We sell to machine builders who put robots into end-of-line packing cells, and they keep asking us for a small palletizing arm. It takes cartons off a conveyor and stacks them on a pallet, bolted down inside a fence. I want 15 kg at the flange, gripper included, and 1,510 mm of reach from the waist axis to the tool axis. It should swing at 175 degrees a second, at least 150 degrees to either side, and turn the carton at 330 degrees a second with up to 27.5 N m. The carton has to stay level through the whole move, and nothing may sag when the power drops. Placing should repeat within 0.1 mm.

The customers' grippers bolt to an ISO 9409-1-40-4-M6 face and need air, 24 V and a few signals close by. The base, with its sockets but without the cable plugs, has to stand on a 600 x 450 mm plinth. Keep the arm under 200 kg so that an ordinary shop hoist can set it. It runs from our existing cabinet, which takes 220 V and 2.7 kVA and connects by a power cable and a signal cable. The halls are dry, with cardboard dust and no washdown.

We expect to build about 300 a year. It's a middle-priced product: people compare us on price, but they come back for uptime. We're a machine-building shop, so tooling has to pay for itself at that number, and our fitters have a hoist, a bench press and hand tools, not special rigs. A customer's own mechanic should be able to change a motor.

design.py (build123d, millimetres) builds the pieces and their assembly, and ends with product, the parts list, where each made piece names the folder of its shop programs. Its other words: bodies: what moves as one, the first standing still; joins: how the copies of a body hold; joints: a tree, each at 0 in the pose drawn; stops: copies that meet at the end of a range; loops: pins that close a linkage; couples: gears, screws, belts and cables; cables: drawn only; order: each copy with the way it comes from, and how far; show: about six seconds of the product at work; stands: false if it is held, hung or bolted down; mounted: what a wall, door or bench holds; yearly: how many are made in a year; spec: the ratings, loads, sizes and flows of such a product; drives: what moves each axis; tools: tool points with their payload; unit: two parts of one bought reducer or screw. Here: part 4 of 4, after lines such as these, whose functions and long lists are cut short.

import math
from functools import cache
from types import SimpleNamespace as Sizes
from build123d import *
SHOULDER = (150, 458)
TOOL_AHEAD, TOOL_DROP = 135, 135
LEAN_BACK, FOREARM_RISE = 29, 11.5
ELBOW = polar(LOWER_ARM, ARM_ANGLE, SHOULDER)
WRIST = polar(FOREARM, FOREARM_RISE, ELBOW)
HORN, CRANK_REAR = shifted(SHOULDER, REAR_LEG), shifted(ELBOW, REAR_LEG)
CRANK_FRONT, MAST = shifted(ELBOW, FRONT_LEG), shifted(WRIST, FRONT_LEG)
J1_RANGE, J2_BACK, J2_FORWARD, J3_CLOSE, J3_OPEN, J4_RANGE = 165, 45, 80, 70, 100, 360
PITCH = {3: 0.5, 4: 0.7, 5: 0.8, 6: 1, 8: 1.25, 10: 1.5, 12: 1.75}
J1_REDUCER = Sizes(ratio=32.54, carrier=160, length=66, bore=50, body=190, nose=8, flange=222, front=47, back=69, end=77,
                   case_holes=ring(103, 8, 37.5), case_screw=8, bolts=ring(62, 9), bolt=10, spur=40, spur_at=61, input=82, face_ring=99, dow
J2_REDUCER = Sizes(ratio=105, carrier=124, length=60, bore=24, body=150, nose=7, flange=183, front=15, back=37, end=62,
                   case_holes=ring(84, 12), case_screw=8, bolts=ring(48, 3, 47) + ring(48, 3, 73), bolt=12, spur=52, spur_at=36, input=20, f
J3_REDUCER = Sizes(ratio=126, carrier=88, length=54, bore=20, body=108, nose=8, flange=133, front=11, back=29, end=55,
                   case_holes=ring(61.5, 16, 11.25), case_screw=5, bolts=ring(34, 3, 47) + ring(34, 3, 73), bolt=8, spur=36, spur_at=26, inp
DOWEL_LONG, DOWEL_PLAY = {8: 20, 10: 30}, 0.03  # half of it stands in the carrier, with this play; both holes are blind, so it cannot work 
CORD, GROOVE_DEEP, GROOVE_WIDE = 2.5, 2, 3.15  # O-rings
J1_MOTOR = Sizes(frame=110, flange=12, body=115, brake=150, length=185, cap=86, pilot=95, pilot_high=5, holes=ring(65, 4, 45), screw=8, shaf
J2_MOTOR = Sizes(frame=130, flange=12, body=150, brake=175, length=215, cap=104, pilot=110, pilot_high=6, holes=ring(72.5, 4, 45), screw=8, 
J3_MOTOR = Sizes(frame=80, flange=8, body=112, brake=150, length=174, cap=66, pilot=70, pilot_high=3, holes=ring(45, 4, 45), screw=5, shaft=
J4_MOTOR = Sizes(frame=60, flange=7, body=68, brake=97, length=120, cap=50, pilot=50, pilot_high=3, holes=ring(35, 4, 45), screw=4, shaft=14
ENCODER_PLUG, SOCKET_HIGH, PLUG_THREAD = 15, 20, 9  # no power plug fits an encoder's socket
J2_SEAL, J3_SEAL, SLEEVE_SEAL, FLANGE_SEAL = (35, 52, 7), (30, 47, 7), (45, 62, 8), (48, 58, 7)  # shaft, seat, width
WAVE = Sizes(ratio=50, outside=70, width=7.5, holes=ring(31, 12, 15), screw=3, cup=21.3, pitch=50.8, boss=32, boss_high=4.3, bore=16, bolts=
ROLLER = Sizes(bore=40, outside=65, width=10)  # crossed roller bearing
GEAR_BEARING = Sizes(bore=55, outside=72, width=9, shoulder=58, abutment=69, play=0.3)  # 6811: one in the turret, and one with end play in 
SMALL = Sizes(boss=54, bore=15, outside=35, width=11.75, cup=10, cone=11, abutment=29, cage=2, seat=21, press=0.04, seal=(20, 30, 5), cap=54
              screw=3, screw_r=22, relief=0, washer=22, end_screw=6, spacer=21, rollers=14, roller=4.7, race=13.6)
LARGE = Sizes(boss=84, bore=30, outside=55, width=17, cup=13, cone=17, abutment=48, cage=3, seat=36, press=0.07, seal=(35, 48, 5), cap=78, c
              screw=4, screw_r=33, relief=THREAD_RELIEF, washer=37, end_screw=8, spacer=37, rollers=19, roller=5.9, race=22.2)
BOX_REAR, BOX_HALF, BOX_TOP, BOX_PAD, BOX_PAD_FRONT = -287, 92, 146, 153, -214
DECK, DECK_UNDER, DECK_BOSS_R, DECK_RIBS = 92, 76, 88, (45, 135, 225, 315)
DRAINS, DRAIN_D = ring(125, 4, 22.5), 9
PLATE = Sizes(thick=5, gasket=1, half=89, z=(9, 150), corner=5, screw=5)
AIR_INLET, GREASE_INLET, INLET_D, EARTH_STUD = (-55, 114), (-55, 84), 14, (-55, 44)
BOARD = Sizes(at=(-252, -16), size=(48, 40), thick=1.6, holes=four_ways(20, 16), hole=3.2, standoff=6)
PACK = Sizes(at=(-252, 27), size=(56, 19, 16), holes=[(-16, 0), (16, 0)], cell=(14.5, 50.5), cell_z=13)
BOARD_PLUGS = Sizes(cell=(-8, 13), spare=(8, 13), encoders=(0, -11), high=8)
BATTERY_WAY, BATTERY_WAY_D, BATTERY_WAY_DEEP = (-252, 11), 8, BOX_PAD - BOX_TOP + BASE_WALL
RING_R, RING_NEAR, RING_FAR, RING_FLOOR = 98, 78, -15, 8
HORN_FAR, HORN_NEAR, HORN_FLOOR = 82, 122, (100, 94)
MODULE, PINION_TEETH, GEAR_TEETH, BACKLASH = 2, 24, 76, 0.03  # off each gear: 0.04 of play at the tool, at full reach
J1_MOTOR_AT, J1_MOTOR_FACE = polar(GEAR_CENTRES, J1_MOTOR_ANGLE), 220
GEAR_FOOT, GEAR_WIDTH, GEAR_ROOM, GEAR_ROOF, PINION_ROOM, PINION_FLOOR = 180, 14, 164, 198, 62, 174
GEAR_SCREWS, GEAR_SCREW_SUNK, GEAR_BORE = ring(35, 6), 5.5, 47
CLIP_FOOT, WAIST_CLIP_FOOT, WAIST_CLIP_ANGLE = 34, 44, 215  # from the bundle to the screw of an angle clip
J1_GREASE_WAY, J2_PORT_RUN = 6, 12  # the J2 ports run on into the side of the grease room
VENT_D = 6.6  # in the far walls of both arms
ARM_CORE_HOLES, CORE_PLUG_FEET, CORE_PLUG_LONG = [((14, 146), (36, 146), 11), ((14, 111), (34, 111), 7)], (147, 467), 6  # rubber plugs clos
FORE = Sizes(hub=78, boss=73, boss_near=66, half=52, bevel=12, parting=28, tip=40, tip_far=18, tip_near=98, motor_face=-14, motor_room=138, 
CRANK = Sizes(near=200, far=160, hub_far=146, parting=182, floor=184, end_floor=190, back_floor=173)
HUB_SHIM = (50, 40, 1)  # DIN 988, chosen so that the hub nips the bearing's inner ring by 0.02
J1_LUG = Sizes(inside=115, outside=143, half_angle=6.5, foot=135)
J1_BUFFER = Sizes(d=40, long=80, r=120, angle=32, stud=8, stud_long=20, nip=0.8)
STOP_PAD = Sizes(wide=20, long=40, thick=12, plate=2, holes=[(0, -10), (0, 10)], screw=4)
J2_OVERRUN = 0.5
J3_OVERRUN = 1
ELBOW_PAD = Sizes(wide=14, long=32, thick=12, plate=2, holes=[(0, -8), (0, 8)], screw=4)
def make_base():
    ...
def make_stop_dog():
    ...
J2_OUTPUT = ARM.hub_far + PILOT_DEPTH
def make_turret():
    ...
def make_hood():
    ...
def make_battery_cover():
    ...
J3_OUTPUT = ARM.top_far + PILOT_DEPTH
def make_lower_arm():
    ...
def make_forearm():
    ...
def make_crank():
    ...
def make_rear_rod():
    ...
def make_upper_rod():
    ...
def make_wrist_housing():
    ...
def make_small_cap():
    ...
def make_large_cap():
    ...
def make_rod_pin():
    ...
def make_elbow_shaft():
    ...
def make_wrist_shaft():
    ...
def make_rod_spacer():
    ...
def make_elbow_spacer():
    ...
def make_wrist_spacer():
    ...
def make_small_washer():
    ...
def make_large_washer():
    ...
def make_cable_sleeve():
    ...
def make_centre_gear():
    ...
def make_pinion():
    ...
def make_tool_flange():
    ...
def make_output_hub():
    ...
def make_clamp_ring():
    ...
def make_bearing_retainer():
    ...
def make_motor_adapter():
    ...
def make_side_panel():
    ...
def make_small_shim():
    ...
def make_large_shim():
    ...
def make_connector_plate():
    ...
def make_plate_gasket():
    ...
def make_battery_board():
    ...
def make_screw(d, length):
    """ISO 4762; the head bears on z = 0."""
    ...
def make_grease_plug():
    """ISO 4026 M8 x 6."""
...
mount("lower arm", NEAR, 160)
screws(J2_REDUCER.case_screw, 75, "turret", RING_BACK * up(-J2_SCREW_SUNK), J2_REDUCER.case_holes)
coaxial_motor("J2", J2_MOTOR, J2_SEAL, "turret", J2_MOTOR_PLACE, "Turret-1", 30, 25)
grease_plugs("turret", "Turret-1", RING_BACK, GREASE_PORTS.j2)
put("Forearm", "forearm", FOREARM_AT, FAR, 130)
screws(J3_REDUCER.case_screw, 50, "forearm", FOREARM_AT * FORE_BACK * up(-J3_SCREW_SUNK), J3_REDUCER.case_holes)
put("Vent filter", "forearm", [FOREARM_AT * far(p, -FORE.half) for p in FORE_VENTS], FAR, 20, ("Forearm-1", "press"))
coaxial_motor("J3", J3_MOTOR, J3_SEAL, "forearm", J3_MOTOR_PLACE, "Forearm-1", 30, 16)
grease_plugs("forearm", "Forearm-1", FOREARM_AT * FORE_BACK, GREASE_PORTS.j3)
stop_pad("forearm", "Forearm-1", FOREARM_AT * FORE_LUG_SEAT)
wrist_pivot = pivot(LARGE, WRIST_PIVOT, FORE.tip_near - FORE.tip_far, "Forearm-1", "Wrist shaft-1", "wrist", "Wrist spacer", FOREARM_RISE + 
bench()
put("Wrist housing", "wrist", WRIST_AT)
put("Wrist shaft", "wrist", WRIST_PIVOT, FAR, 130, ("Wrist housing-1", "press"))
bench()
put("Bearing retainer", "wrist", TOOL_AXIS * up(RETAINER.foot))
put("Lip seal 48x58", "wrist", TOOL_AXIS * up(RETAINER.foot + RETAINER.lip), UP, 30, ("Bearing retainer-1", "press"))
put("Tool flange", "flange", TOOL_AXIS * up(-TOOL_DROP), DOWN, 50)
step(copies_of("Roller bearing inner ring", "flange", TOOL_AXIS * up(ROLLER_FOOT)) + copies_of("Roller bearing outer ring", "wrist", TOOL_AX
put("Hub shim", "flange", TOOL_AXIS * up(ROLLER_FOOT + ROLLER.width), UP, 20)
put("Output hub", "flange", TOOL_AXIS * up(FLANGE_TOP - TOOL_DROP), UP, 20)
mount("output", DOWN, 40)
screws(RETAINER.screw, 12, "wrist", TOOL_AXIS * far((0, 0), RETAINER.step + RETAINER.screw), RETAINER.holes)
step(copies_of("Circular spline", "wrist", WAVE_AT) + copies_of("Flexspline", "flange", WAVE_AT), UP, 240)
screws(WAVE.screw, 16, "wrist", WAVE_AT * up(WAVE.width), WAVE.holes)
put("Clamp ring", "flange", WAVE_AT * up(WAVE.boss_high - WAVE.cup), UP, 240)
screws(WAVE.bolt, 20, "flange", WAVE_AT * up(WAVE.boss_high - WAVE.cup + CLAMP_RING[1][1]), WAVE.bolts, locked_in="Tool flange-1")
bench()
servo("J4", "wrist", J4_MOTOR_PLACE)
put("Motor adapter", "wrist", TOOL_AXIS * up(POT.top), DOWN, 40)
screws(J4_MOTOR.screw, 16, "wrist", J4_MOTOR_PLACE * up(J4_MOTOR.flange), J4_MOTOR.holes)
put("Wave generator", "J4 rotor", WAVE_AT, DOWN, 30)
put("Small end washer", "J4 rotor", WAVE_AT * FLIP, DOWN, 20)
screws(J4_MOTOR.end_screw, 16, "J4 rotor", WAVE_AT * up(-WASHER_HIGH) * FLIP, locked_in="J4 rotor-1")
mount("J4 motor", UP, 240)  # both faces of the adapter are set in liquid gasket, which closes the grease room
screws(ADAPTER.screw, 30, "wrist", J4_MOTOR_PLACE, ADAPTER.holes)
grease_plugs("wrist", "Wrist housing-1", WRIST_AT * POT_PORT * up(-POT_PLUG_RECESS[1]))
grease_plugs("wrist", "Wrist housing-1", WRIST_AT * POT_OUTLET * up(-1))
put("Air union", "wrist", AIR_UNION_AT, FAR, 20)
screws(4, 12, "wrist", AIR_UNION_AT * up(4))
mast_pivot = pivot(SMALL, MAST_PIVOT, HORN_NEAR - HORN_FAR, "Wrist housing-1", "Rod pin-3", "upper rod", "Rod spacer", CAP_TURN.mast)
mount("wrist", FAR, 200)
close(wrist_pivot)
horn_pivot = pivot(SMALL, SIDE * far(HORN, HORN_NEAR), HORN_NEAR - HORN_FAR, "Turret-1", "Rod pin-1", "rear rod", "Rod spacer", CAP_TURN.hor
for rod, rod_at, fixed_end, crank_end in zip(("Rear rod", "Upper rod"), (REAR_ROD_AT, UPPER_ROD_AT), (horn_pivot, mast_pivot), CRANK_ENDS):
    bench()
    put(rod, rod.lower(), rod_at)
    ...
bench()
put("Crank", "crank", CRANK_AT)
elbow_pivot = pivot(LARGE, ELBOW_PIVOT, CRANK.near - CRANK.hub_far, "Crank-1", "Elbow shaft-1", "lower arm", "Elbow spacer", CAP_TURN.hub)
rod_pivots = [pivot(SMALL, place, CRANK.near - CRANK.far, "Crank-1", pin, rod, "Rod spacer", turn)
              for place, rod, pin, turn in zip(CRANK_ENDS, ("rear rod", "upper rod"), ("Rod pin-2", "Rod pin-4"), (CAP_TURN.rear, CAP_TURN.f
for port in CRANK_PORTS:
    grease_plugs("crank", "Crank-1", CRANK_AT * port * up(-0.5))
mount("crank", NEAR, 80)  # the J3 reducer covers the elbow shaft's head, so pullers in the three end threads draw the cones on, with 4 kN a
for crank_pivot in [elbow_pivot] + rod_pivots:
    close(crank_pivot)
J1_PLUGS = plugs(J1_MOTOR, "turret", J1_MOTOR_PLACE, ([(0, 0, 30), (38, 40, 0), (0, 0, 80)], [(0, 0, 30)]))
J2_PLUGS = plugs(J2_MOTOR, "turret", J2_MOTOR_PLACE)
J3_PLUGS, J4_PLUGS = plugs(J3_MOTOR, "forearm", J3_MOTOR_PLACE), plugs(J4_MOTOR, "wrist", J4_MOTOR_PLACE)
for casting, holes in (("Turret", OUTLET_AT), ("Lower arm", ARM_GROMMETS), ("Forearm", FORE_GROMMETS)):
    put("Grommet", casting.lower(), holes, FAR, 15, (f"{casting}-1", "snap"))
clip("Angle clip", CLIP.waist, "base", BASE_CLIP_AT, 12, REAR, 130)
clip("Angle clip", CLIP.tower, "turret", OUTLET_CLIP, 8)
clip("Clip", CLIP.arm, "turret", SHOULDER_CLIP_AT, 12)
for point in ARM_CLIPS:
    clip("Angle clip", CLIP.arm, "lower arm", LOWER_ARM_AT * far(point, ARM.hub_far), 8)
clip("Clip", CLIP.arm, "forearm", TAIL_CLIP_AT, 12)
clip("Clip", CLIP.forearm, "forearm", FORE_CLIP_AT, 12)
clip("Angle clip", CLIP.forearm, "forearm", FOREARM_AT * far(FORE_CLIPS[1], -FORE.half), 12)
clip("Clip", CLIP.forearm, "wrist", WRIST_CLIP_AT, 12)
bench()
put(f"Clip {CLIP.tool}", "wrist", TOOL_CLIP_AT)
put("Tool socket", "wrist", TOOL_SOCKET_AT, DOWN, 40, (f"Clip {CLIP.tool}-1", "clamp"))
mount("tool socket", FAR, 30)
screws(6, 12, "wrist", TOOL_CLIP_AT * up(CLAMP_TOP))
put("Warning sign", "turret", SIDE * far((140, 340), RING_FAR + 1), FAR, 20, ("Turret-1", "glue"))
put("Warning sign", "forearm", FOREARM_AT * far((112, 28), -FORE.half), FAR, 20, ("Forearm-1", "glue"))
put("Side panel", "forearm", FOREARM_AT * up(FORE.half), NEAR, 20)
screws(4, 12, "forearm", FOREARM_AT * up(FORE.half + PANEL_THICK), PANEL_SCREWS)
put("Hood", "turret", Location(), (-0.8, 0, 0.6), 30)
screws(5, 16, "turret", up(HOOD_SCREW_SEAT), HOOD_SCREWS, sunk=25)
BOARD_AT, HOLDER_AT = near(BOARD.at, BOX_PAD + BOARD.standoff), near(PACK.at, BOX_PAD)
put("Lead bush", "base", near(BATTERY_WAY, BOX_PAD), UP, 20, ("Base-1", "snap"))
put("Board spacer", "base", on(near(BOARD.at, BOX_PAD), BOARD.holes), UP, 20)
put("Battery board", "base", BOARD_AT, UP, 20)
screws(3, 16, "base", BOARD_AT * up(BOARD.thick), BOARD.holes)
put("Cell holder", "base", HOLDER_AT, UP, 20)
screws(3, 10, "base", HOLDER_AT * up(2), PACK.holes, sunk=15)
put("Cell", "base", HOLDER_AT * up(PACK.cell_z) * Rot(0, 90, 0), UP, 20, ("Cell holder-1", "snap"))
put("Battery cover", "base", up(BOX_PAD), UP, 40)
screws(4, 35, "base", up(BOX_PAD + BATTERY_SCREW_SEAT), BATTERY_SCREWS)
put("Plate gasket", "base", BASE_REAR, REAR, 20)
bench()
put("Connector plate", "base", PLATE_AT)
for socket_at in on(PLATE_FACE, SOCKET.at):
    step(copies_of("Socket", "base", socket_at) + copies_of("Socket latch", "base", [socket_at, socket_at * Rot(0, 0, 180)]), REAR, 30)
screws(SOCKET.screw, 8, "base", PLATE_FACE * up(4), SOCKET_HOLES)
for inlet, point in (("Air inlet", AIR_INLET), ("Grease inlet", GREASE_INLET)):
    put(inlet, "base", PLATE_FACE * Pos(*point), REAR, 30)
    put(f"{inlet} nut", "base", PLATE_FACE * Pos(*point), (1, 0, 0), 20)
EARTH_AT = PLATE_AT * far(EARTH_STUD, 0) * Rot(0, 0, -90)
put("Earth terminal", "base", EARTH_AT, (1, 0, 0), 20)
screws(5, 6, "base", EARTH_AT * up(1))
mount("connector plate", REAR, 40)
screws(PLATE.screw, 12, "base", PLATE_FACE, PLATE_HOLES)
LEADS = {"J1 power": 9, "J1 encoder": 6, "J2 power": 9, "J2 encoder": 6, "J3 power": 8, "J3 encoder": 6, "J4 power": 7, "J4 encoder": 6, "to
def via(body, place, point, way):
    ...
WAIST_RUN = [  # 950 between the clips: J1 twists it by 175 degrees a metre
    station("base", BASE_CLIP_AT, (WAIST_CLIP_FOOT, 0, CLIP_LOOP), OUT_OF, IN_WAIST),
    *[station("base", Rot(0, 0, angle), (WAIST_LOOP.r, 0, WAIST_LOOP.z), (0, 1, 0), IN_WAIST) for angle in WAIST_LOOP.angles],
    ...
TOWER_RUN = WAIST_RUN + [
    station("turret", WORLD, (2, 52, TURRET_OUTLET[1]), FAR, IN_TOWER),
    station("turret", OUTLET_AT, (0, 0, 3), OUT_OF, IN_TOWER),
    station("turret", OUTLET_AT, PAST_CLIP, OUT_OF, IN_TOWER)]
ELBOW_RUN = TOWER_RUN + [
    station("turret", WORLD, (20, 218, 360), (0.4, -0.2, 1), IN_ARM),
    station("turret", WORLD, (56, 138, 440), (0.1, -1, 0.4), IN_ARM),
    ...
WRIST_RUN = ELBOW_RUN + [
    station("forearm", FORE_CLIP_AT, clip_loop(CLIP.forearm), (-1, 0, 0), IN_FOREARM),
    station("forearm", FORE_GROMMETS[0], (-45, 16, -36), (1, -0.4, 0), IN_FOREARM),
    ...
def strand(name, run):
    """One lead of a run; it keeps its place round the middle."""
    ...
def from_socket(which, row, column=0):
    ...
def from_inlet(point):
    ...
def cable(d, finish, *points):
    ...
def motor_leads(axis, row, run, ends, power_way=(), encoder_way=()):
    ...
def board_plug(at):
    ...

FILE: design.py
# Electrics. The cabinet (220 V, 2.7 kVA) holds mains breaker, controller, four servo drives with their overcurrent trips, a
# fused 24 V supply and the two-channel stop circuit, which takes torque off the drives and 24 V off the brakes. Its two
# cables plug into the base's sockets. The motors add up to 3.85 kW; the controller holds their joint demand to the supply.
#   Motor rails, 3 x 200 V from each axis's drive, through the power socket (18 poles, 16 A lasting, and earth):
#     J1 5.4 A rated / 16 A peak and J2 8.3 / 25 A on 4 x 1.5 mm2; J3 4.8 / 14 A on 4 x 1; J4 2.8 / 8.4 A on 4 x 0.5.
#   Brake rail, 24 V from the cabinet's four brake outputs and two returns, a pair in each power lead: J1 and J2 0.8 A, J3 0.4 A, J4 0.3 A.
#   Encoder rail, 5 V 0.15 A and RS-485 from each drive, through the signal socket (42 poles) and one screened lead each.
#   Backup rail, 3.6 V 0.3 mA from the lithium cell, through the battery board's fuse and diode, to a pair in each encoder lead.
#   Earth goes from the power socket to a screw on bare metal in the connector plate and one in the base, and in each
#     power lead to the motor's frame, which is bolted to a bare face of its link.
#   Tool rail, 24 V 2 A on a fuse of its own, with three outputs for the gripper's valves and three inputs for its switches: from the cabinet's
#     I/O module through the signal socket and the tool lead, 8 x 0.25 mm2, to the M12 socket on the wrist.
#   Air, 6 bar, passes from the inlet to the union beside that socket. Grease passes from its nipple on the connector plate to the J1 carrier.
cables = [
    *motor_leads("J1", -18, WAIST_RUN, J1_PLUGS, [("turret", (25, -99, 306), (-0.6, -1, 0)), ("turret", (-62, -110, 313), (-0.9, 1, 0.2))],
                 [("turret", (1, 40, 306), (0.4, 1, 0.3)), ("turret", (21, 96, 342), (0, 0.4, 1))]),
    *motor_leads("J2", -6, TOWER_RUN, J2_PLUGS, [("turret", (-6, 200, 440), (0.1, -0.3, 1))], [("turret", (16, 212, 431), (0.1, 0, 1))]),
    *motor_leads("J3", 6, ELBOW_RUN, J3_PLUGS, [via("forearm", FOREARM_AT, (-76, 85, -150), (-0.3, -0.6, -1)), via("forearm", FOREARM_AT, (-117, 5, -163), (-0.2, -1, 0.5))],
                 [via("forearm", FOREARM_AT, (-85, 84, -132), (-0.2, -0.3, -1))]),
    *motor_leads("J4", 18, WRIST_RUN, J4_PLUGS),
    cable(LEADS["tool"], "black rubber", from_socket(1, 24, 9), *strand("tool", WRIST_RUN), via("wrist", WRIST_AT, (31, -20, -44), (1, -0.3, 0.8)),
          via("wrist", TOOL_SOCKET_AT, (0, 0, -TOOL_SOCKET.long / 2), (0, 0, 1))),
    cable(LEADS["air"], "black plastic", from_inlet(AIR_INLET), *strand("air", WRIST_RUN), via("wrist", WRIST_AT, (65, -24, -54), (1, -0.7, 1)), via("wrist", AIR_UNION_AT, (17, 12, 7), (-1, 0, 0))),
    cable(J1_GREASE_WAY, "white plastic", from_inlet(GREASE_INLET), ("base", (-148, 46, 60), (1, -0.2, -0.1)), ("base", (-70, 34, 60), (1, 0, 0)), via("base", GREASE_ELBOW_AT, ELBOW_TUBE, (-1, 0, 0))),
    cable(3, "green plastic", from_socket(0, -22, -10), ("base", (-256, -5, 42), (0.1, 1, 0)), ("base", (-268, 42, 70), (-0.7, 1, 0.3)), ("base", spot(EARTH_AT, 15, 0, 1), (-0.6, 0, -1))),
    cable(3, "green plastic", from_socket(0, -28, 8), ("base", (-200, -8, 24), (1, 0.7, 0)), ("base", (-100, 30, 50), (1, 0.2, 0.2)), ("base", (-52, 31, 54), (1, -0.4, 0.6)), ("base", spot(BASE_EARTH_AT, 15, 0, 1), (0, -0.8, 1))),
    cable(2, "red plastic", ("base", spot(HOLDER_AT, -PACK.size[0] / 2 + 1, 0, PACK.size[2]), UP), ("base", spot(HOLDER_AT, -18, -14, 25), (0.6, -1, 0)), ("base", board_plug(BOARD_PLUGS.cell), DOWN)),
    cable(3, "black plastic", ("base", board_plug(BOARD_PLUGS.encoders), UP), ("base", spot(BOARD_AT, 0, 8, 21.5), FAR), ("base", (*BATTERY_WAY, BOX_PAD + 4), DOWN), ("base", (*BATTERY_WAY, BOX_TOP - 12), DOWN),
          ("base", from_socket(1, 24, -8)[1], REAR))]


# ================================================================ pieces
def placed(name, piece):
    return [place * piece for place in places[name]]


if __name__ == "__main__":
    assembly = Compound(children=[
        *placed("Turret", make_turret()),  # Turret
        *placed("J1 reducer case", make_reducer_case(J1_REDUCER)),  # J1 reducer case
        *placed("J1 reducer carrier", make_reducer_carrier(J1_REDUCER)),  # J1 reducer carrier
        *placed("J1 input gear", make_j1_input()),  # J1 input gear
        *placed("Centre gear", make_centre_gear()),  # Centre gear
        *placed("Gear bearing inner ring", make_bearing_ring(GEAR_BEARING, outer=False)),  # Gear bearing inner ring
        *placed("Gear bearing outer ring", make_bearing_ring(GEAR_BEARING, outer=True)),  # Gear bearing outer ring
        *placed("Base", make_base()),  # Base
        *placed("Dowel 8", make_dowel(8)),  # Dowel 8
        *placed("Dowel 10", make_dowel(10)),  # Dowel 10
        *placed("Stop dog", make_stop_dog()),  # Stop dog
        *placed("J1 buffer", make_j1_buffer()),  # J1 buffer
        *placed("Stop pad", make_stop_pad(STOP_PAD)),  # Stop pad
        *placed("Elbow pad", make_stop_pad(ELBOW_PAD)),  # Elbow pad
        *placed("Cable sleeve", make_cable_sleeve()),  # Cable sleeve
        *placed("Grease elbow", make_grease_elbow()),  # Grease elbow
        *placed("Angle clip 38", make_angle_clip(CLIP.waist, WAIST_CLIP_FOOT)),  # Angle clip 38
        *placed("Earth terminal", make_ring_terminal()),  # Earth terminal
        *placed("Grease plug", make_grease_plug()),  # Grease plug
        *placed("J1 motor", make_motor_frame(J1_MOTOR)),  # J1 motor
        *placed("J1 brake", make_motor_brake(J1_MOTOR)),  # J1 brake
        *placed("J1 encoder", make_motor_encoder(J1_MOTOR)),  # J1 encoder
        *placed("J1 rotor", make_motor_rotor(J1_MOTOR)),  # J1 rotor
        *placed("Pinion", make_pinion()),  # Pinion
        *placed("Small end washer", make_small_washer()),  # Small end washer
        *placed("Plug M23", make_plug(23)),  # Plug M23
        *placed("Plug M17", make_plug(17)),  # Plug M17
        *placed("Plug M15", make_plug(15)),  # Plug M15
        *placed("Grommet", make_grommet()),  # Grommet
        *placed("Lower arm", make_lower_arm()),  # Lower arm
        *placed("Elbow shaft", make_elbow_shaft()),  # Elbow shaft
        *placed("J2 reducer case", make_reducer_case(J2_REDUCER)),  # J2 reducer case
        *placed("J2 reducer carrier", make_reducer_carrier(J2_REDUCER)),  # J2 reducer carrier
        *placed("J3 reducer case", make_reducer_case(J3_REDUCER)),  # J3 reducer case
        *placed("J3 reducer carrier", make_reducer_carrier(J3_REDUCER)),  # J3 reducer carrier
        *placed("J2 motor", make_motor_frame(J2_MOTOR)),  # J2 motor
        *placed("J2 brake", make_motor_brake(J2_MOTOR)),  # J2 brake
        *placed("J2 encoder", make_motor_encoder(J2_MOTOR)),  # J2 encoder
        *placed("J2 rotor", make_motor_rotor(J2_MOTOR)),  # J2 rotor
        *placed("J2 input gear", make_input_gear(J2_REDUCER, J2_MOTOR, J2_SEAL)),  # J2 input gear
        *placed("Forearm", make_forearm()),  # Forearm
        *placed("J3 motor", make_motor_frame(J3_MOTOR)),  # J3 motor
        *placed("J3 brake", make_motor_brake(J3_MOTOR)),  # J3 brake
        *placed("J3 encoder", make_motor_encoder(J3_MOTOR)),  # J3 encoder
        *placed("J3 rotor", make_motor_rotor(J3_MOTOR)),  # J3 rotor
        *placed("J3 input gear", make_input_gear(J3_REDUCER, J3_MOTOR, J3_SEAL)),  # J3 input gear
        *placed("Wrist housing", make_wrist_housing()),  # Wrist housing
        *placed("Wrist shaft", make_wrist_shaft()),  # Wrist shaft
        *placed("Bearing retainer", make_bearing_retainer()),  # Bearing retainer
        *placed("Tool flange", make_tool_flange()),  # Tool flange
        *placed("Roller bearing inner ring", make_bearing_ring(ROLLER, outer=False)),  # Roller bearing inner ring
        *placed("Roller bearing outer ring", make_bearing_ring(ROLLER, outer=True)),  # Roller bearing outer ring
        *placed("Output hub", make_output_hub()),  # Output hub
        *placed("Hub shim", make_sleeve(*HUB_SHIM)),  # Hub shim
        *placed("Circular spline", make_circular_spline()),  # Circular spline
        *placed("Flexspline", make_flexspline()),  # Flexspline

        *placed("Clamp ring", make_clamp_ring()),  # Clamp ring
        *placed("J4 motor", make_motor_frame(J4_MOTOR)),  # J4 motor
        *placed("J4 brake", make_motor_brake(J4_MOTOR)),  # J4 brake
        *placed("J4 encoder", make_motor_encoder(J4_MOTOR)),  # J4 encoder
        *placed("J4 rotor", make_motor_rotor(J4_MOTOR)),  # J4 rotor
        *placed("Motor adapter", make_motor_adapter()),  # Motor adapter
        *placed("Wave generator", make_wave_generator()),  # Wave generator
        *placed("Air union", make_air_union()),  # Air union
        *placed("Large bearing cone", make_bearing_cone(LARGE)),  # Large bearing cone
        *placed("Large bearing cup", make_bearing_cup(LARGE)),  # Large bearing cup
        *placed("Wrist spacer", make_wrist_spacer()),  # Wrist spacer
        *placed("Large end washer", make_large_washer()),  # Large end washer
        *placed("Large shim", make_large_shim()),  # Large shim
        *placed("Large cap", make_large_cap()),  # Large cap
        *placed("Rear rod", make_rear_rod()),  # Rear rod
        *placed("Rod pin", make_rod_pin()),  # Rod pin
        *placed("Small bearing cone", make_bearing_cone(SMALL)),  # Small bearing cone
        *placed("Small bearing cup", make_bearing_cup(SMALL)),  # Small bearing cup
        *placed("Rod spacer", make_rod_spacer()),  # Rod spacer
        *placed("Small shim", make_small_shim()),  # Small shim
        *placed("Small cap", make_small_cap()),  # Small cap
        *placed("Upper rod", make_upper_rod()),  # Upper rod
        *placed("Crank", make_crank()),  # Crank
        *placed("Elbow spacer", make_elbow_spacer()),  # Elbow spacer
        *placed("Angle clip 30", make_angle_clip(CLIP.tower)),  # Angle clip 30
        *placed("Clip 25", make_cable_clip(CLIP.arm)),  # Clip 25
        *placed("Angle clip 25", make_angle_clip(CLIP.arm)),  # Angle clip 25
        *placed("Clip 22", make_cable_clip(CLIP.forearm)),  # Clip 22
        *placed("Angle clip 22", make_angle_clip(CLIP.forearm)),  # Angle clip 22
        *placed("Clip 16", make_socket_clamp()),  # Clip 16
        *placed("Tool socket", make_tool_socket()),  # Tool socket
        *placed("Side panel", make_side_panel()),  # Side panel
        *placed("Hood", make_hood()),  # Hood
        *placed("Lead bush", make_lead_bush()),  # Lead bush
        *placed("Drain filter", make_filter(DRAIN_D)),  # Drain filter
        *placed("Vent filter", make_filter(VENT_D)),  # Vent filter
        *placed("Shoulder core plug", make_core_plug(ARM_CORE_HOLES[0])),  # Shoulder core plug
        *placed("Elbow core plug", make_core_plug(ARM_CORE_HOLES[1])),  # Elbow core plug
        *placed("Warning sign", make_warning_sign()),  # Warning sign
        *placed("Board spacer", make_sleeve(6, BOARD.hole, BOARD.standoff)),  # Board spacer
        *placed("Battery board", make_battery_board()),  # Battery board
        *placed("Cell holder", make_cell_holder()),  # Cell holder
        *placed("Cell", make_cell()),  # Cell
        *placed("Battery cover", make_battery_cover()),  # Battery cover
        *placed("Plate gasket", make_plate_gasket()),  # Plate gasket
        *placed("Connector plate", make_connector_plate()),  # Connector plate
        *placed("Socket", make_socket()),  # Socket
        *placed("Socket latch", make_socket_latch()),  # Socket latch
        *placed("Air inlet", make_air_inlet()),  # Air inlet
        *placed("Air inlet nut", make_air_inlet_nut()),  # Air inlet nut
        *placed("Grease inlet", make_grease_inlet()),  # Grease inlet
        *placed("Grease inlet nut", make_air_inlet_nut()),  # Grease inlet nut
        *placed("Lip seal 45x62", make_lip_seal(*SLEEVE_SEAL)),  # Lip seal 45x62
        *placed("O-ring 99", make_o_ring(99)),  # O-ring 99
        *placed("O-ring 186", make_o_ring(186)),  # O-ring 186
        *placed("O-ring 45", make_o_ring(45)),  # O-ring 45
        *placed("O-ring 115", make_o_ring(115)),  # O-ring 115
        *placed("O-ring 146", make_o_ring(146)),  # O-ring 146
        *placed("O-ring 79", make_o_ring(79)),  # O-ring 79
        *placed("O-ring 104", make_o_ring(104)),  # O-ring 104
        *placed("Lip seal 35x52", make_lip_seal(*J2_SEAL)),  # Lip seal 35x52
        *placed("Lip seal 30x47", make_lip_seal(*J3_SEAL)),  # Lip seal 30x47
        *placed("Lip seal 35x48", make_lip_seal(*LARGE.seal)),  # Lip seal 35x48
        *placed("Lip seal 48x58", make_lip_seal(*FLANGE_SEAL)),  # Lip seal 48x58
        *placed("Lip seal 20x30", make_lip_seal(*SMALL.seal)),  # Lip seal 20x30
        *placed("Screw M3x10", make_screw(3, 10)),  # Screw M3x10
        *placed("Screw M3x16", make_screw(3, 16)),  # Screw M3x16
        *placed("Screw M4x8", make_screw(4, 8)),  # Screw M4x8
        *placed("Screw M4x12", make_screw(4, 12)),  # Screw M4x12
        *placed("Screw M4x16", make_screw(4, 16)),  # Screw M4x16
        *placed("Screw M4x35", make_screw(4, 35)),  # Screw M4x35
        *placed("Screw M5x6", make_screw(5, 6)),  # Screw M5x6
        *placed("Screw M5x8", make_screw(5, 8)),  # Screw M5x8
        *placed("Screw M5x12", make_screw(5, 12)),  # Screw M5x12
        *placed("Screw M5x16", make_screw(5, 16)),  # Screw M5x16
        *placed("Screw M5x20", make_screw(5, 20)),  # Screw M5x20
        *placed("Screw M5x30", make_screw(5, 30)),  # Screw M5x30
        *placed("Screw M5x50", make_screw(5, 50)),  # Screw M5x50
        *placed("Screw M6x8", make_screw(6, 8)),  # Screw M6x8
        *placed("Screw M6x12", make_screw(6, 12)),  # Screw M6x12
        *placed("Screw M6x16", make_screw(6, 16)),  # Screw M6x16
        *placed("Screw M6x30", make_screw(6, 30)),  # Screw M6x30
        *placed("Screw M8x16", make_screw(8, 16)),  # Screw M8x16
        *placed("Screw M8x25", make_screw(8, 25)),  # Screw M8x25
        *placed("Screw M8x35", make_screw(8, 35)),  # Screw M8x35
        *placed("Screw M8x55", make_screw(8, 55)),  # Screw M8x55
        *placed("Screw M8x75", make_screw(8, 75)),  # Screw M8x75
        *placed("Screw M10x35", make_screw(10, 35)),  # Screw M10x35
        *placed("Screw M12x65", make_screw(12, 65)),  # Screw M12x65
    ])

ORANGE, BLACK = "#f04e23 paint", "black paint"
IRON, CAST_ALLOY, BAR_ALLOY, SHAFT_STEEL, C45 = "ductile iron", "aluminium A356", "aluminium 6061-T6", "alloy steel 42CrMo4", "steel C45"


def thread(male, d, start, end, pitch=None):
    return {"male": male, "d": d, "pitch": pitch or PITCH[d], "from": list(start), "to": list(end)}


def tapped(d, points, z0, z1):
    return [thread(False, d, (*p, z0), (*p, z1)) for p in points]


def made(material, finish, *names):
    return {name: {"folder": name.lower().replace(" ", "_"), "material": material, "finish": finish} for name in names}


def bought(name, material, finish, grams, threads=None):
    return {"bought": name, "material": material, "finish": finish, "grams": grams, **({"threads": threads} if threads else {})}


def servo_pieces(axis, motor, rating, brake, grams):
    name = f"AC servo motor 200 V {rating}, {motor.frame} frame, keyed shaft {motor.shaft} x {motor.out} with oil seal, 24 V spring brake of {brake} N m and 17-bit absolute encoder, with angled sockets"
    socket = lambda at, d: [thread(True, d, spot(at(motor) * socket_tip(d), 0, 0, 0), spot(at(motor) * socket_tip(d), 0, 0, -PLUG_THREAD), 1)]
    return {f"{axis} motor": bought(name, "steel", BLACK, round(0.58 * grams), socket(power_socket, motor.plug)),
            f"{axis} rotor": bought(name, "steel", "bright steel", round(0.22 * grams), tapped(motor.end_screw, [(0, 0)], -motor.out, 18 - motor.out)),
            f"{axis} brake": bought(name, "steel", BLACK, round(0.16 * grams)),
            f"{axis} encoder": bought(name, "aluminium", BLACK, round(0.04 * grams), socket(encoder_socket, ENCODER_PLUG))}


def reducer_pieces(axis, unit, name, case, carrier, gear):
    hollow = unit is J1_REDUCER
    return {f"{axis} reducer case": bought(name, "hardened steel", "grey steel" if hollow else ORANGE, case, None if hollow else tapped(unit.case_screw, unit.case_holes, unit.back, unit.front)),
            f"{axis} reducer carrier": bought(name, "hardened steel", "grey steel", carrier, tapped(unit.bolt, [(x, -y) for x, y in unit.bolts], 0, 22) if hollow else None),
            f"{axis} input gear": bought(name, "hardened steel", "bright steel", gear, tapped(5, GEAR_SCREWS, J1_INPUT_TOP, J1_INPUT_TOP - 14) if hollow else None)}


def pair(name, material, finish, parts):
    return {piece: bought(name, material, finish, grams) for piece, grams in parts.items()}


BEARING = ("bearing steel 100Cr6", "ground steel")
pieces = {
    **made(IRON, ORANGE, "Base", "Turret", "Lower arm", "Rear rod", "Upper rod"),
    **made(CAST_ALLOY, ORANGE, "Forearm", "Crank", "Wrist housing", "Hood", "Battery cover"),
    **made(BAR_ALLOY, ORANGE, "Small cap", "Large cap", "Bearing retainer", "Motor adapter"),
    **made(SHAFT_STEEL, ORANGE, "Rod pin", "Wrist shaft"),
    **made(SHAFT_STEEL, "blackened steel", "Elbow shaft"),
    **made(SHAFT_STEEL, "bright steel", "Centre gear", "Pinion"),  # hobbed last at about 30 HRC, so that no quench warps them; the flanks see 310 MPa rated and 540 at peak
    **made(C45, "blackened steel", "Tool flange", "Cable sleeve", "Output hub", "Clamp ring", "Small end washer", "Large end washer"),
    **made(C45, "bright steel", "Rod spacer", "Elbow spacer", "Wrist spacer"),
    **made("aluminium 5052-H32", ORANGE, "Side panel"),
    **made("mild steel S235", ORANGE, "Connector plate"),
    **made("rubber NBR", "black rubber", "Plate gasket"),
    **made("FR4", "green plastic", "Battery board"),
    **made(IRON, "grey steel", "Stop dog"),
    **made(C45, "bright steel", "Small shim", "Large shim"),
    **servo_pieces("J1", J1_MOTOR, "1.2 kW, 4 N m, 3000 rpm", 8, 6500),
    **servo_pieces("J2", J2_MOTOR, "1.5 kW, 7.2 N m, 2000 rpm rated and 3000 at most", 10, 8500),
    **servo_pieces("J3", J3_MOTOR, "750 W, 2.4 N m, 3000 rpm", 3.2, 3500),
    **servo_pieces("J4", J4_MOTOR, "400 W, 1.27 N m, 3000 rpm", 1.3, 1600),
    **reducer_pieces("J1", J1_REDUCER, "hollow cycloidal reducer size 50, 32.54 to 1, 490 N m, with main bearings and output seal", 5200, 8900, 500),
    **reducer_pieces("J2", J2_REDUCER, "cycloidal reducer size 60, 105 to 1, 600 N m, with main bearings, output seal and input gear", 3300, 5400, 200),
    **reducer_pieces("J3", J3_REDUCER, "cycloidal reducer size 25, 126 to 1, 245 N m, with main bearings, output seal and input gear", 1450, 2250, 100),
    **pair("strain wave reducer, high-torque cup component set 20, 50 to 1, 33 N m, bored 14", "alloy steel", "bright steel", {"Circular spline": 130, "Flexspline": 56, "Wave generator": 84}),
    **pair("taper roller bearing 30202, 15 x 35 x 11.75", *BEARING, {"Small bearing cup": 16, "Small bearing cone": 34}),
    **pair("taper roller bearing 32006, 30 x 55 x 17", *BEARING, {"Large bearing cup": 56, "Large bearing cone": 114}),
    **pair("ball bearing 6811, 55 x 72 x 9", *BEARING, {"Gear bearing outer ring": 40, "Gear bearing inner ring": 43}),
    **pair("crossed roller bearing 40 x 65 x 10", *BEARING, {"Roller bearing outer ring": 80, "Roller bearing inner ring": 80}),
    **pair("heavy-duty bulkhead connector, size 10B, keyed insert, two levers", "aluminium", ORANGE, {"Socket": 160, "Socket latch": 15}),
    **{f"Plug M{d}": bought(f"keyed straight plug M{d} x 1, {rating}", "zinc", BLACK, grams, [thread(False, d, (0, 0, -PLUG_THREAD), (0, 0, 0), 1)]) for d, rating, grams in ((23, "8 poles, 30 A", 110), (17, "6 poles, 16 A", 50), (15, "9 poles, 15 A", 40))},
    **{f"Lip seal {shaft}x{seat}": bought(f"radial shaft seal {shaft}x{seat}x{width}, NBR", "rubber NBR", "black rubber", round((seat**2 - shaft**2) * width / 800))
       for shaft, seat, width in (SLEEVE_SEAL, J2_SEAL, J3_SEAL, FLANGE_SEAL, SMALL.seal, LARGE.seal)},
    **{name: {"bought": f"ORING {name.split()[-1]}x{CORD}", "material": "rubber NBR"} for name in places if name.startswith("O-ring")},
    **{name: {"bought": f"ISO4762 {name.split()[-1]}", "finish": "blackened steel"} for name in places if name.startswith("Screw")},
    "Grease plug": {"bought": "ISO4026 M8x6", "finish": "blackened steel"},
    "Grommet": bought("slit rubber grommet for a 40 hole, bore 30", "rubber NBR", "black rubber", 10),
    **{name: bought(f"opening cushioned harness {name.lower()} mm, for one M6 screw", "steel", "zinc steel", 20) for name in places if name.startswith(("Clip", "Angle clip"))},
    "Lead bush": bought("snap bush for an 8 hole, bore 5", "PA6", "black plastic", 0.5),
    "Drain filter": bought("sintered plastic filter disc 9 x 5", "PA6", "white plastic", 0.2),
    "Vent filter": bought("sintered plastic filter disc 6.6 x 5", "PA6", "white plastic", 0.1),
    "Shoulder core plug": bought("oval plug 44 x 22 x 6, closed-cell rubber", "rubber NBR", "black rubber", 1),
    "Elbow core plug": bought("oval plug 34 x 14 x 6, closed-cell rubber", "rubber NBR", "black rubber", 0.5),
    "Warning sign": bought("self-adhesive warning sign 40 x 24 x 1: fit the locking bolt before you loosen this motor", "ABS", "#f2c200 plastic", 1),
    **{f"Dowel {d}": bought(f"hardened diamond pin {d} x {long}, steel, shank m6, head h6", "hardened steel", "ground steel", round(0.005 * d * d * long)) for d, long in DOWEL_LONG.items()},
    "Hub shim": bought("shim ring 40 x 50 x 1, steel, DIN 988", "steel", "bright steel", 5.5),
    "Stop pad": bought("polyurethane stop pad 40 x 20 x 12 on a steel plate, 92 Shore A, 70 J in an emergency", "steel and polyurethane", "#e8602a plastic", 20),
    "Elbow pad": bought("polyurethane stop pad 32 x 14 x 12 on a steel plate, 92 Shore A, 39 J in an emergency", "steel and polyurethane", "#e8602a plastic", 11),
    "J1 buffer": bought("polyurethane stop buffer 40 x 80 with stud M8 x 20, 92 Shore A, 400 J in an emergency", "TPU", "black plastic", 145, [thread(True, J1_BUFFER.stud, (0, 0, 0), (0, 0, -J1_BUFFER.stud_long))]),
    **{name: bought(f"bulkhead push-in union for 6 mm tube{more}, M14 x 1", "brass", "nickel", 24, [thread(True, INLET_D, (0, 0, -1), (0, 0, -PLATE.thick - 14), 1)])
       for name, more in (("Air inlet", ""), ("Grease inlet", " with grease nipple"))},
    **{name: bought("lock nut M14 x 1", "brass", "nickel", 4, [thread(False, INLET_D, (0, 0, -PLATE.thick), (0, 0, -PLATE.thick - 4), 1)]) for name in ("Air inlet nut", "Grease inlet nut")},
    "Grease elbow": bought("push-in elbow M6, 6 mm tube, swivelling, 10 bar", "brass", "nickel", 8, [thread(True, J1_GREASE_WAY, (0, 0, 0), (0, 0, -5))]),
    "Tool socket": bought("moulded cable socket M12 A, 8 poles, 30 V, 2 A", "PA6", "black plastic", 15),
    "Air union": bought("push-in union for 6 mm tube with fixing ear", "PBT-GF30", "black plastic", 6),
    "Earth terminal": bought("ring terminal M5, 2.5 mm2", "copper", "tin", 1),
    "Board spacer": bought("nylon spacer 6 x 3.2 x 6", "PA6", "white plastic", 0.2),
    "Cell holder": bought("battery holder 1 x AA with lead and plug", "ABS", "black plastic", 6),
    "Cell": bought("lithium thionyl chloride primary cell ER14505, 3.6 V 2.6 Ah", "steel", "purple plastic", 19)}


def hinge(name, fixed, moves, at, axis, **more):
    return {"name": name, "type": "hinge", "on": fixed, "moves": moves, "at": list(at), "axis": list(axis), **more}


def middle(point, y=0):
    return [point[0], y, point[1]]


def drive(axis, rated, peak, speed):
    return {"joint": axis, "by": [f"{axis} motor-1", f"{axis} rotor-1"], "rated": rated, "peak": peak, "speed": speed, "brake": True}


def pose(seconds, waist, shoulder, elbow, tool):
    return {"move": {"J1": waist, "J2": shoulder, "J3": elbow, "J4": tool}, "seconds": seconds}


# The robot is bolted down in a fenced cell. The ranges are the controller's; J1, J2 and the rising and the closing forearm have buffers just beyond them.
# J2 and J3 count forward and down. The controller also keeps the forearm between 20 degrees above level (12 with a carton on) and straight down, so
# J3 opens fully only with J2 forward and closes fully only with J2 within 20 degrees forward. "after" stands for this
ELBOW_BENT = LEAN_BACK - FOREARM_RISE  # from square, in the pose
J1_STOP = 180 - 2 * J1_LUG.half_angle
TOOL_POINT = spot(TOOL_AXIS, 0, 0, -TOOL_DROP)
product = {
    "name": "Four-axis palletizing robot, 15 kg, 1510 mm",
    "yearly": 300,
    "pieces": pieces,
    "bodies": bodies,
    "joins": joins,
    "joints": [
        hinge("J1", "base", "turret", (0, 0, DECK), UP, range=[-J1_RANGE, J1_RANGE]),
        hinge("J1 gear", "turret", "J1 gear", (0, 0, GEAR_FOOT), UP),
        hinge("J1 rotor", "turret", "J1 rotor", (*J1_MOTOR_AT, J1_MOTOR_FACE), UP),
        hinge("J2", "turret", "lower arm", middle(SHOULDER, -J2_OUTPUT), FAR, range=[LEAN_BACK - J2_BACK, LEAN_BACK + J2_FORWARD], after={"J3": 10}),
        hinge("J2 rotor", "turret", "J2 rotor", middle(SHOULDER, -RING_FAR), FAR),
        hinge("J3", "lower arm", "forearm", middle(ELBOW, -J3_OUTPUT), FAR, range=[-ELBOW_BENT - J3_OPEN, J3_CLOSE - ELBOW_BENT], after={"J2": LEAN_BACK + J2_FORWARD - 1.5}),
        hinge("J3 rotor", "forearm", "J3 rotor", middle(ELBOW, -FORE.motor_face), FAR),
        hinge("crank pivot", "lower arm", "crank", middle(ELBOW, -CRANK.parting), FAR),
        hinge("horn pivot", "turret", "rear rod", middle(HORN, -HORN_NEAR), FAR),
        hinge("wrist pivot", "forearm", "wrist", middle(WRIST, -FORE.tip_far), FAR),
        hinge("upper rod pivot", "crank", "upper rod", middle(CRANK_FRONT, -CRANK.far), FAR),
        hinge("J4", "wrist", "flange", TOOL_POINT, UP, range=[-J4_RANGE, J4_RANGE]),
        hinge("J4 rotor", "wrist", "J4 rotor", spot(J4_MOTOR_PLACE, 0, 0, 0), UP)],
    "stops": [{"joint": "J1", "at": hand * J1_STOP, "between": ["Turret-1", "Stop dog-1"]} for hand in (-1, 1)]
             + [{"joint": "J2", "at": LEAN_BACK + J2_FORWARD + J2_OVERRUN, "between": ["Stop pad-1", "Turret-1"]},
                {"joint": "J2", "at": LEAN_BACK - J2_BACK - J2_OVERRUN, "between": ["Stop pad-2", "Turret-1"]},
                {"joint": "J3", "at": J3_CLOSE + J3_OVERRUN - ELBOW_BENT, "between": ["Elbow pad-1", "Forearm-1"]}],
    "loops": [{"between": ["rear rod", "crank"], "at": middle(CRANK_REAR, -CRANK.far), "axis": list(FAR)},
              {"between": ["upper rod", "wrist"], "at": middle(MAST, -HORN_NEAR), "axis": list(FAR)}],
    "couples": [
        {"follows": "J1 gear", "drive": "J1", "ratio": -J1_REDUCER.ratio, "between": ["J1 input gear-1", "J1 reducer carrier-1"], "unit": True},
        {"follows": "J1 rotor", "drive": "J1 gear", "ratio": -GEAR_TEETH / PINION_TEETH, "between": ["Pinion-1", "Centre gear-1"]},
        {"follows": "J2 rotor", "drive": "J2", "ratio": J2_REDUCER.ratio, "between": ["J2 input gear-1", "J2 reducer carrier-1"], "unit": True},
        {"follows": "J3 rotor", "drive": "J3", "ratio": -J3_REDUCER.ratio, "between": ["J3 input gear-1", "J3 reducer carrier-1"], "unit": True},
        {"follows": "J4 rotor", "drive": "J4", "ratio": -WAVE.ratio, "between": ["Wave generator-1", "Flexspline-1"], "unit": True}],
    "drives": [drive("J1", 330, 980, 175), drive("J2", 600, 1500, 165), drive("J3", 240, 610, 155), drive("J4", 33, 73, 330)],
    "tools": [{"on": "Tool flange-1", "at": TOOL_POINT, "payload_kg": 15}],
    "cables": cables,
    "order": benches[0],
    "show": [pose(1.3, -80, 62, -22, 0), pose(0.8, -80, 25, -8, 0), pose(1.5, 90, 25, -8, 180), pose(1, 90, 85, -30, 180), pose(0.8, 90, 30, -10, 180), pose(1, 0, 0, 0, 0)],
    "stands": False,
    "mounted": ["Base-1"],
    "spec": {"grams": 160000, "ip": 30, "mates": [["Tool flange-1", "PCD 40"]],
             "loads": [{"on": "Tool flange-1", "newtons": 150, "way": list(DOWN), "at": TOOL_POINT}, {"joint": "J4", "newton_metres": 27.5}]},
}
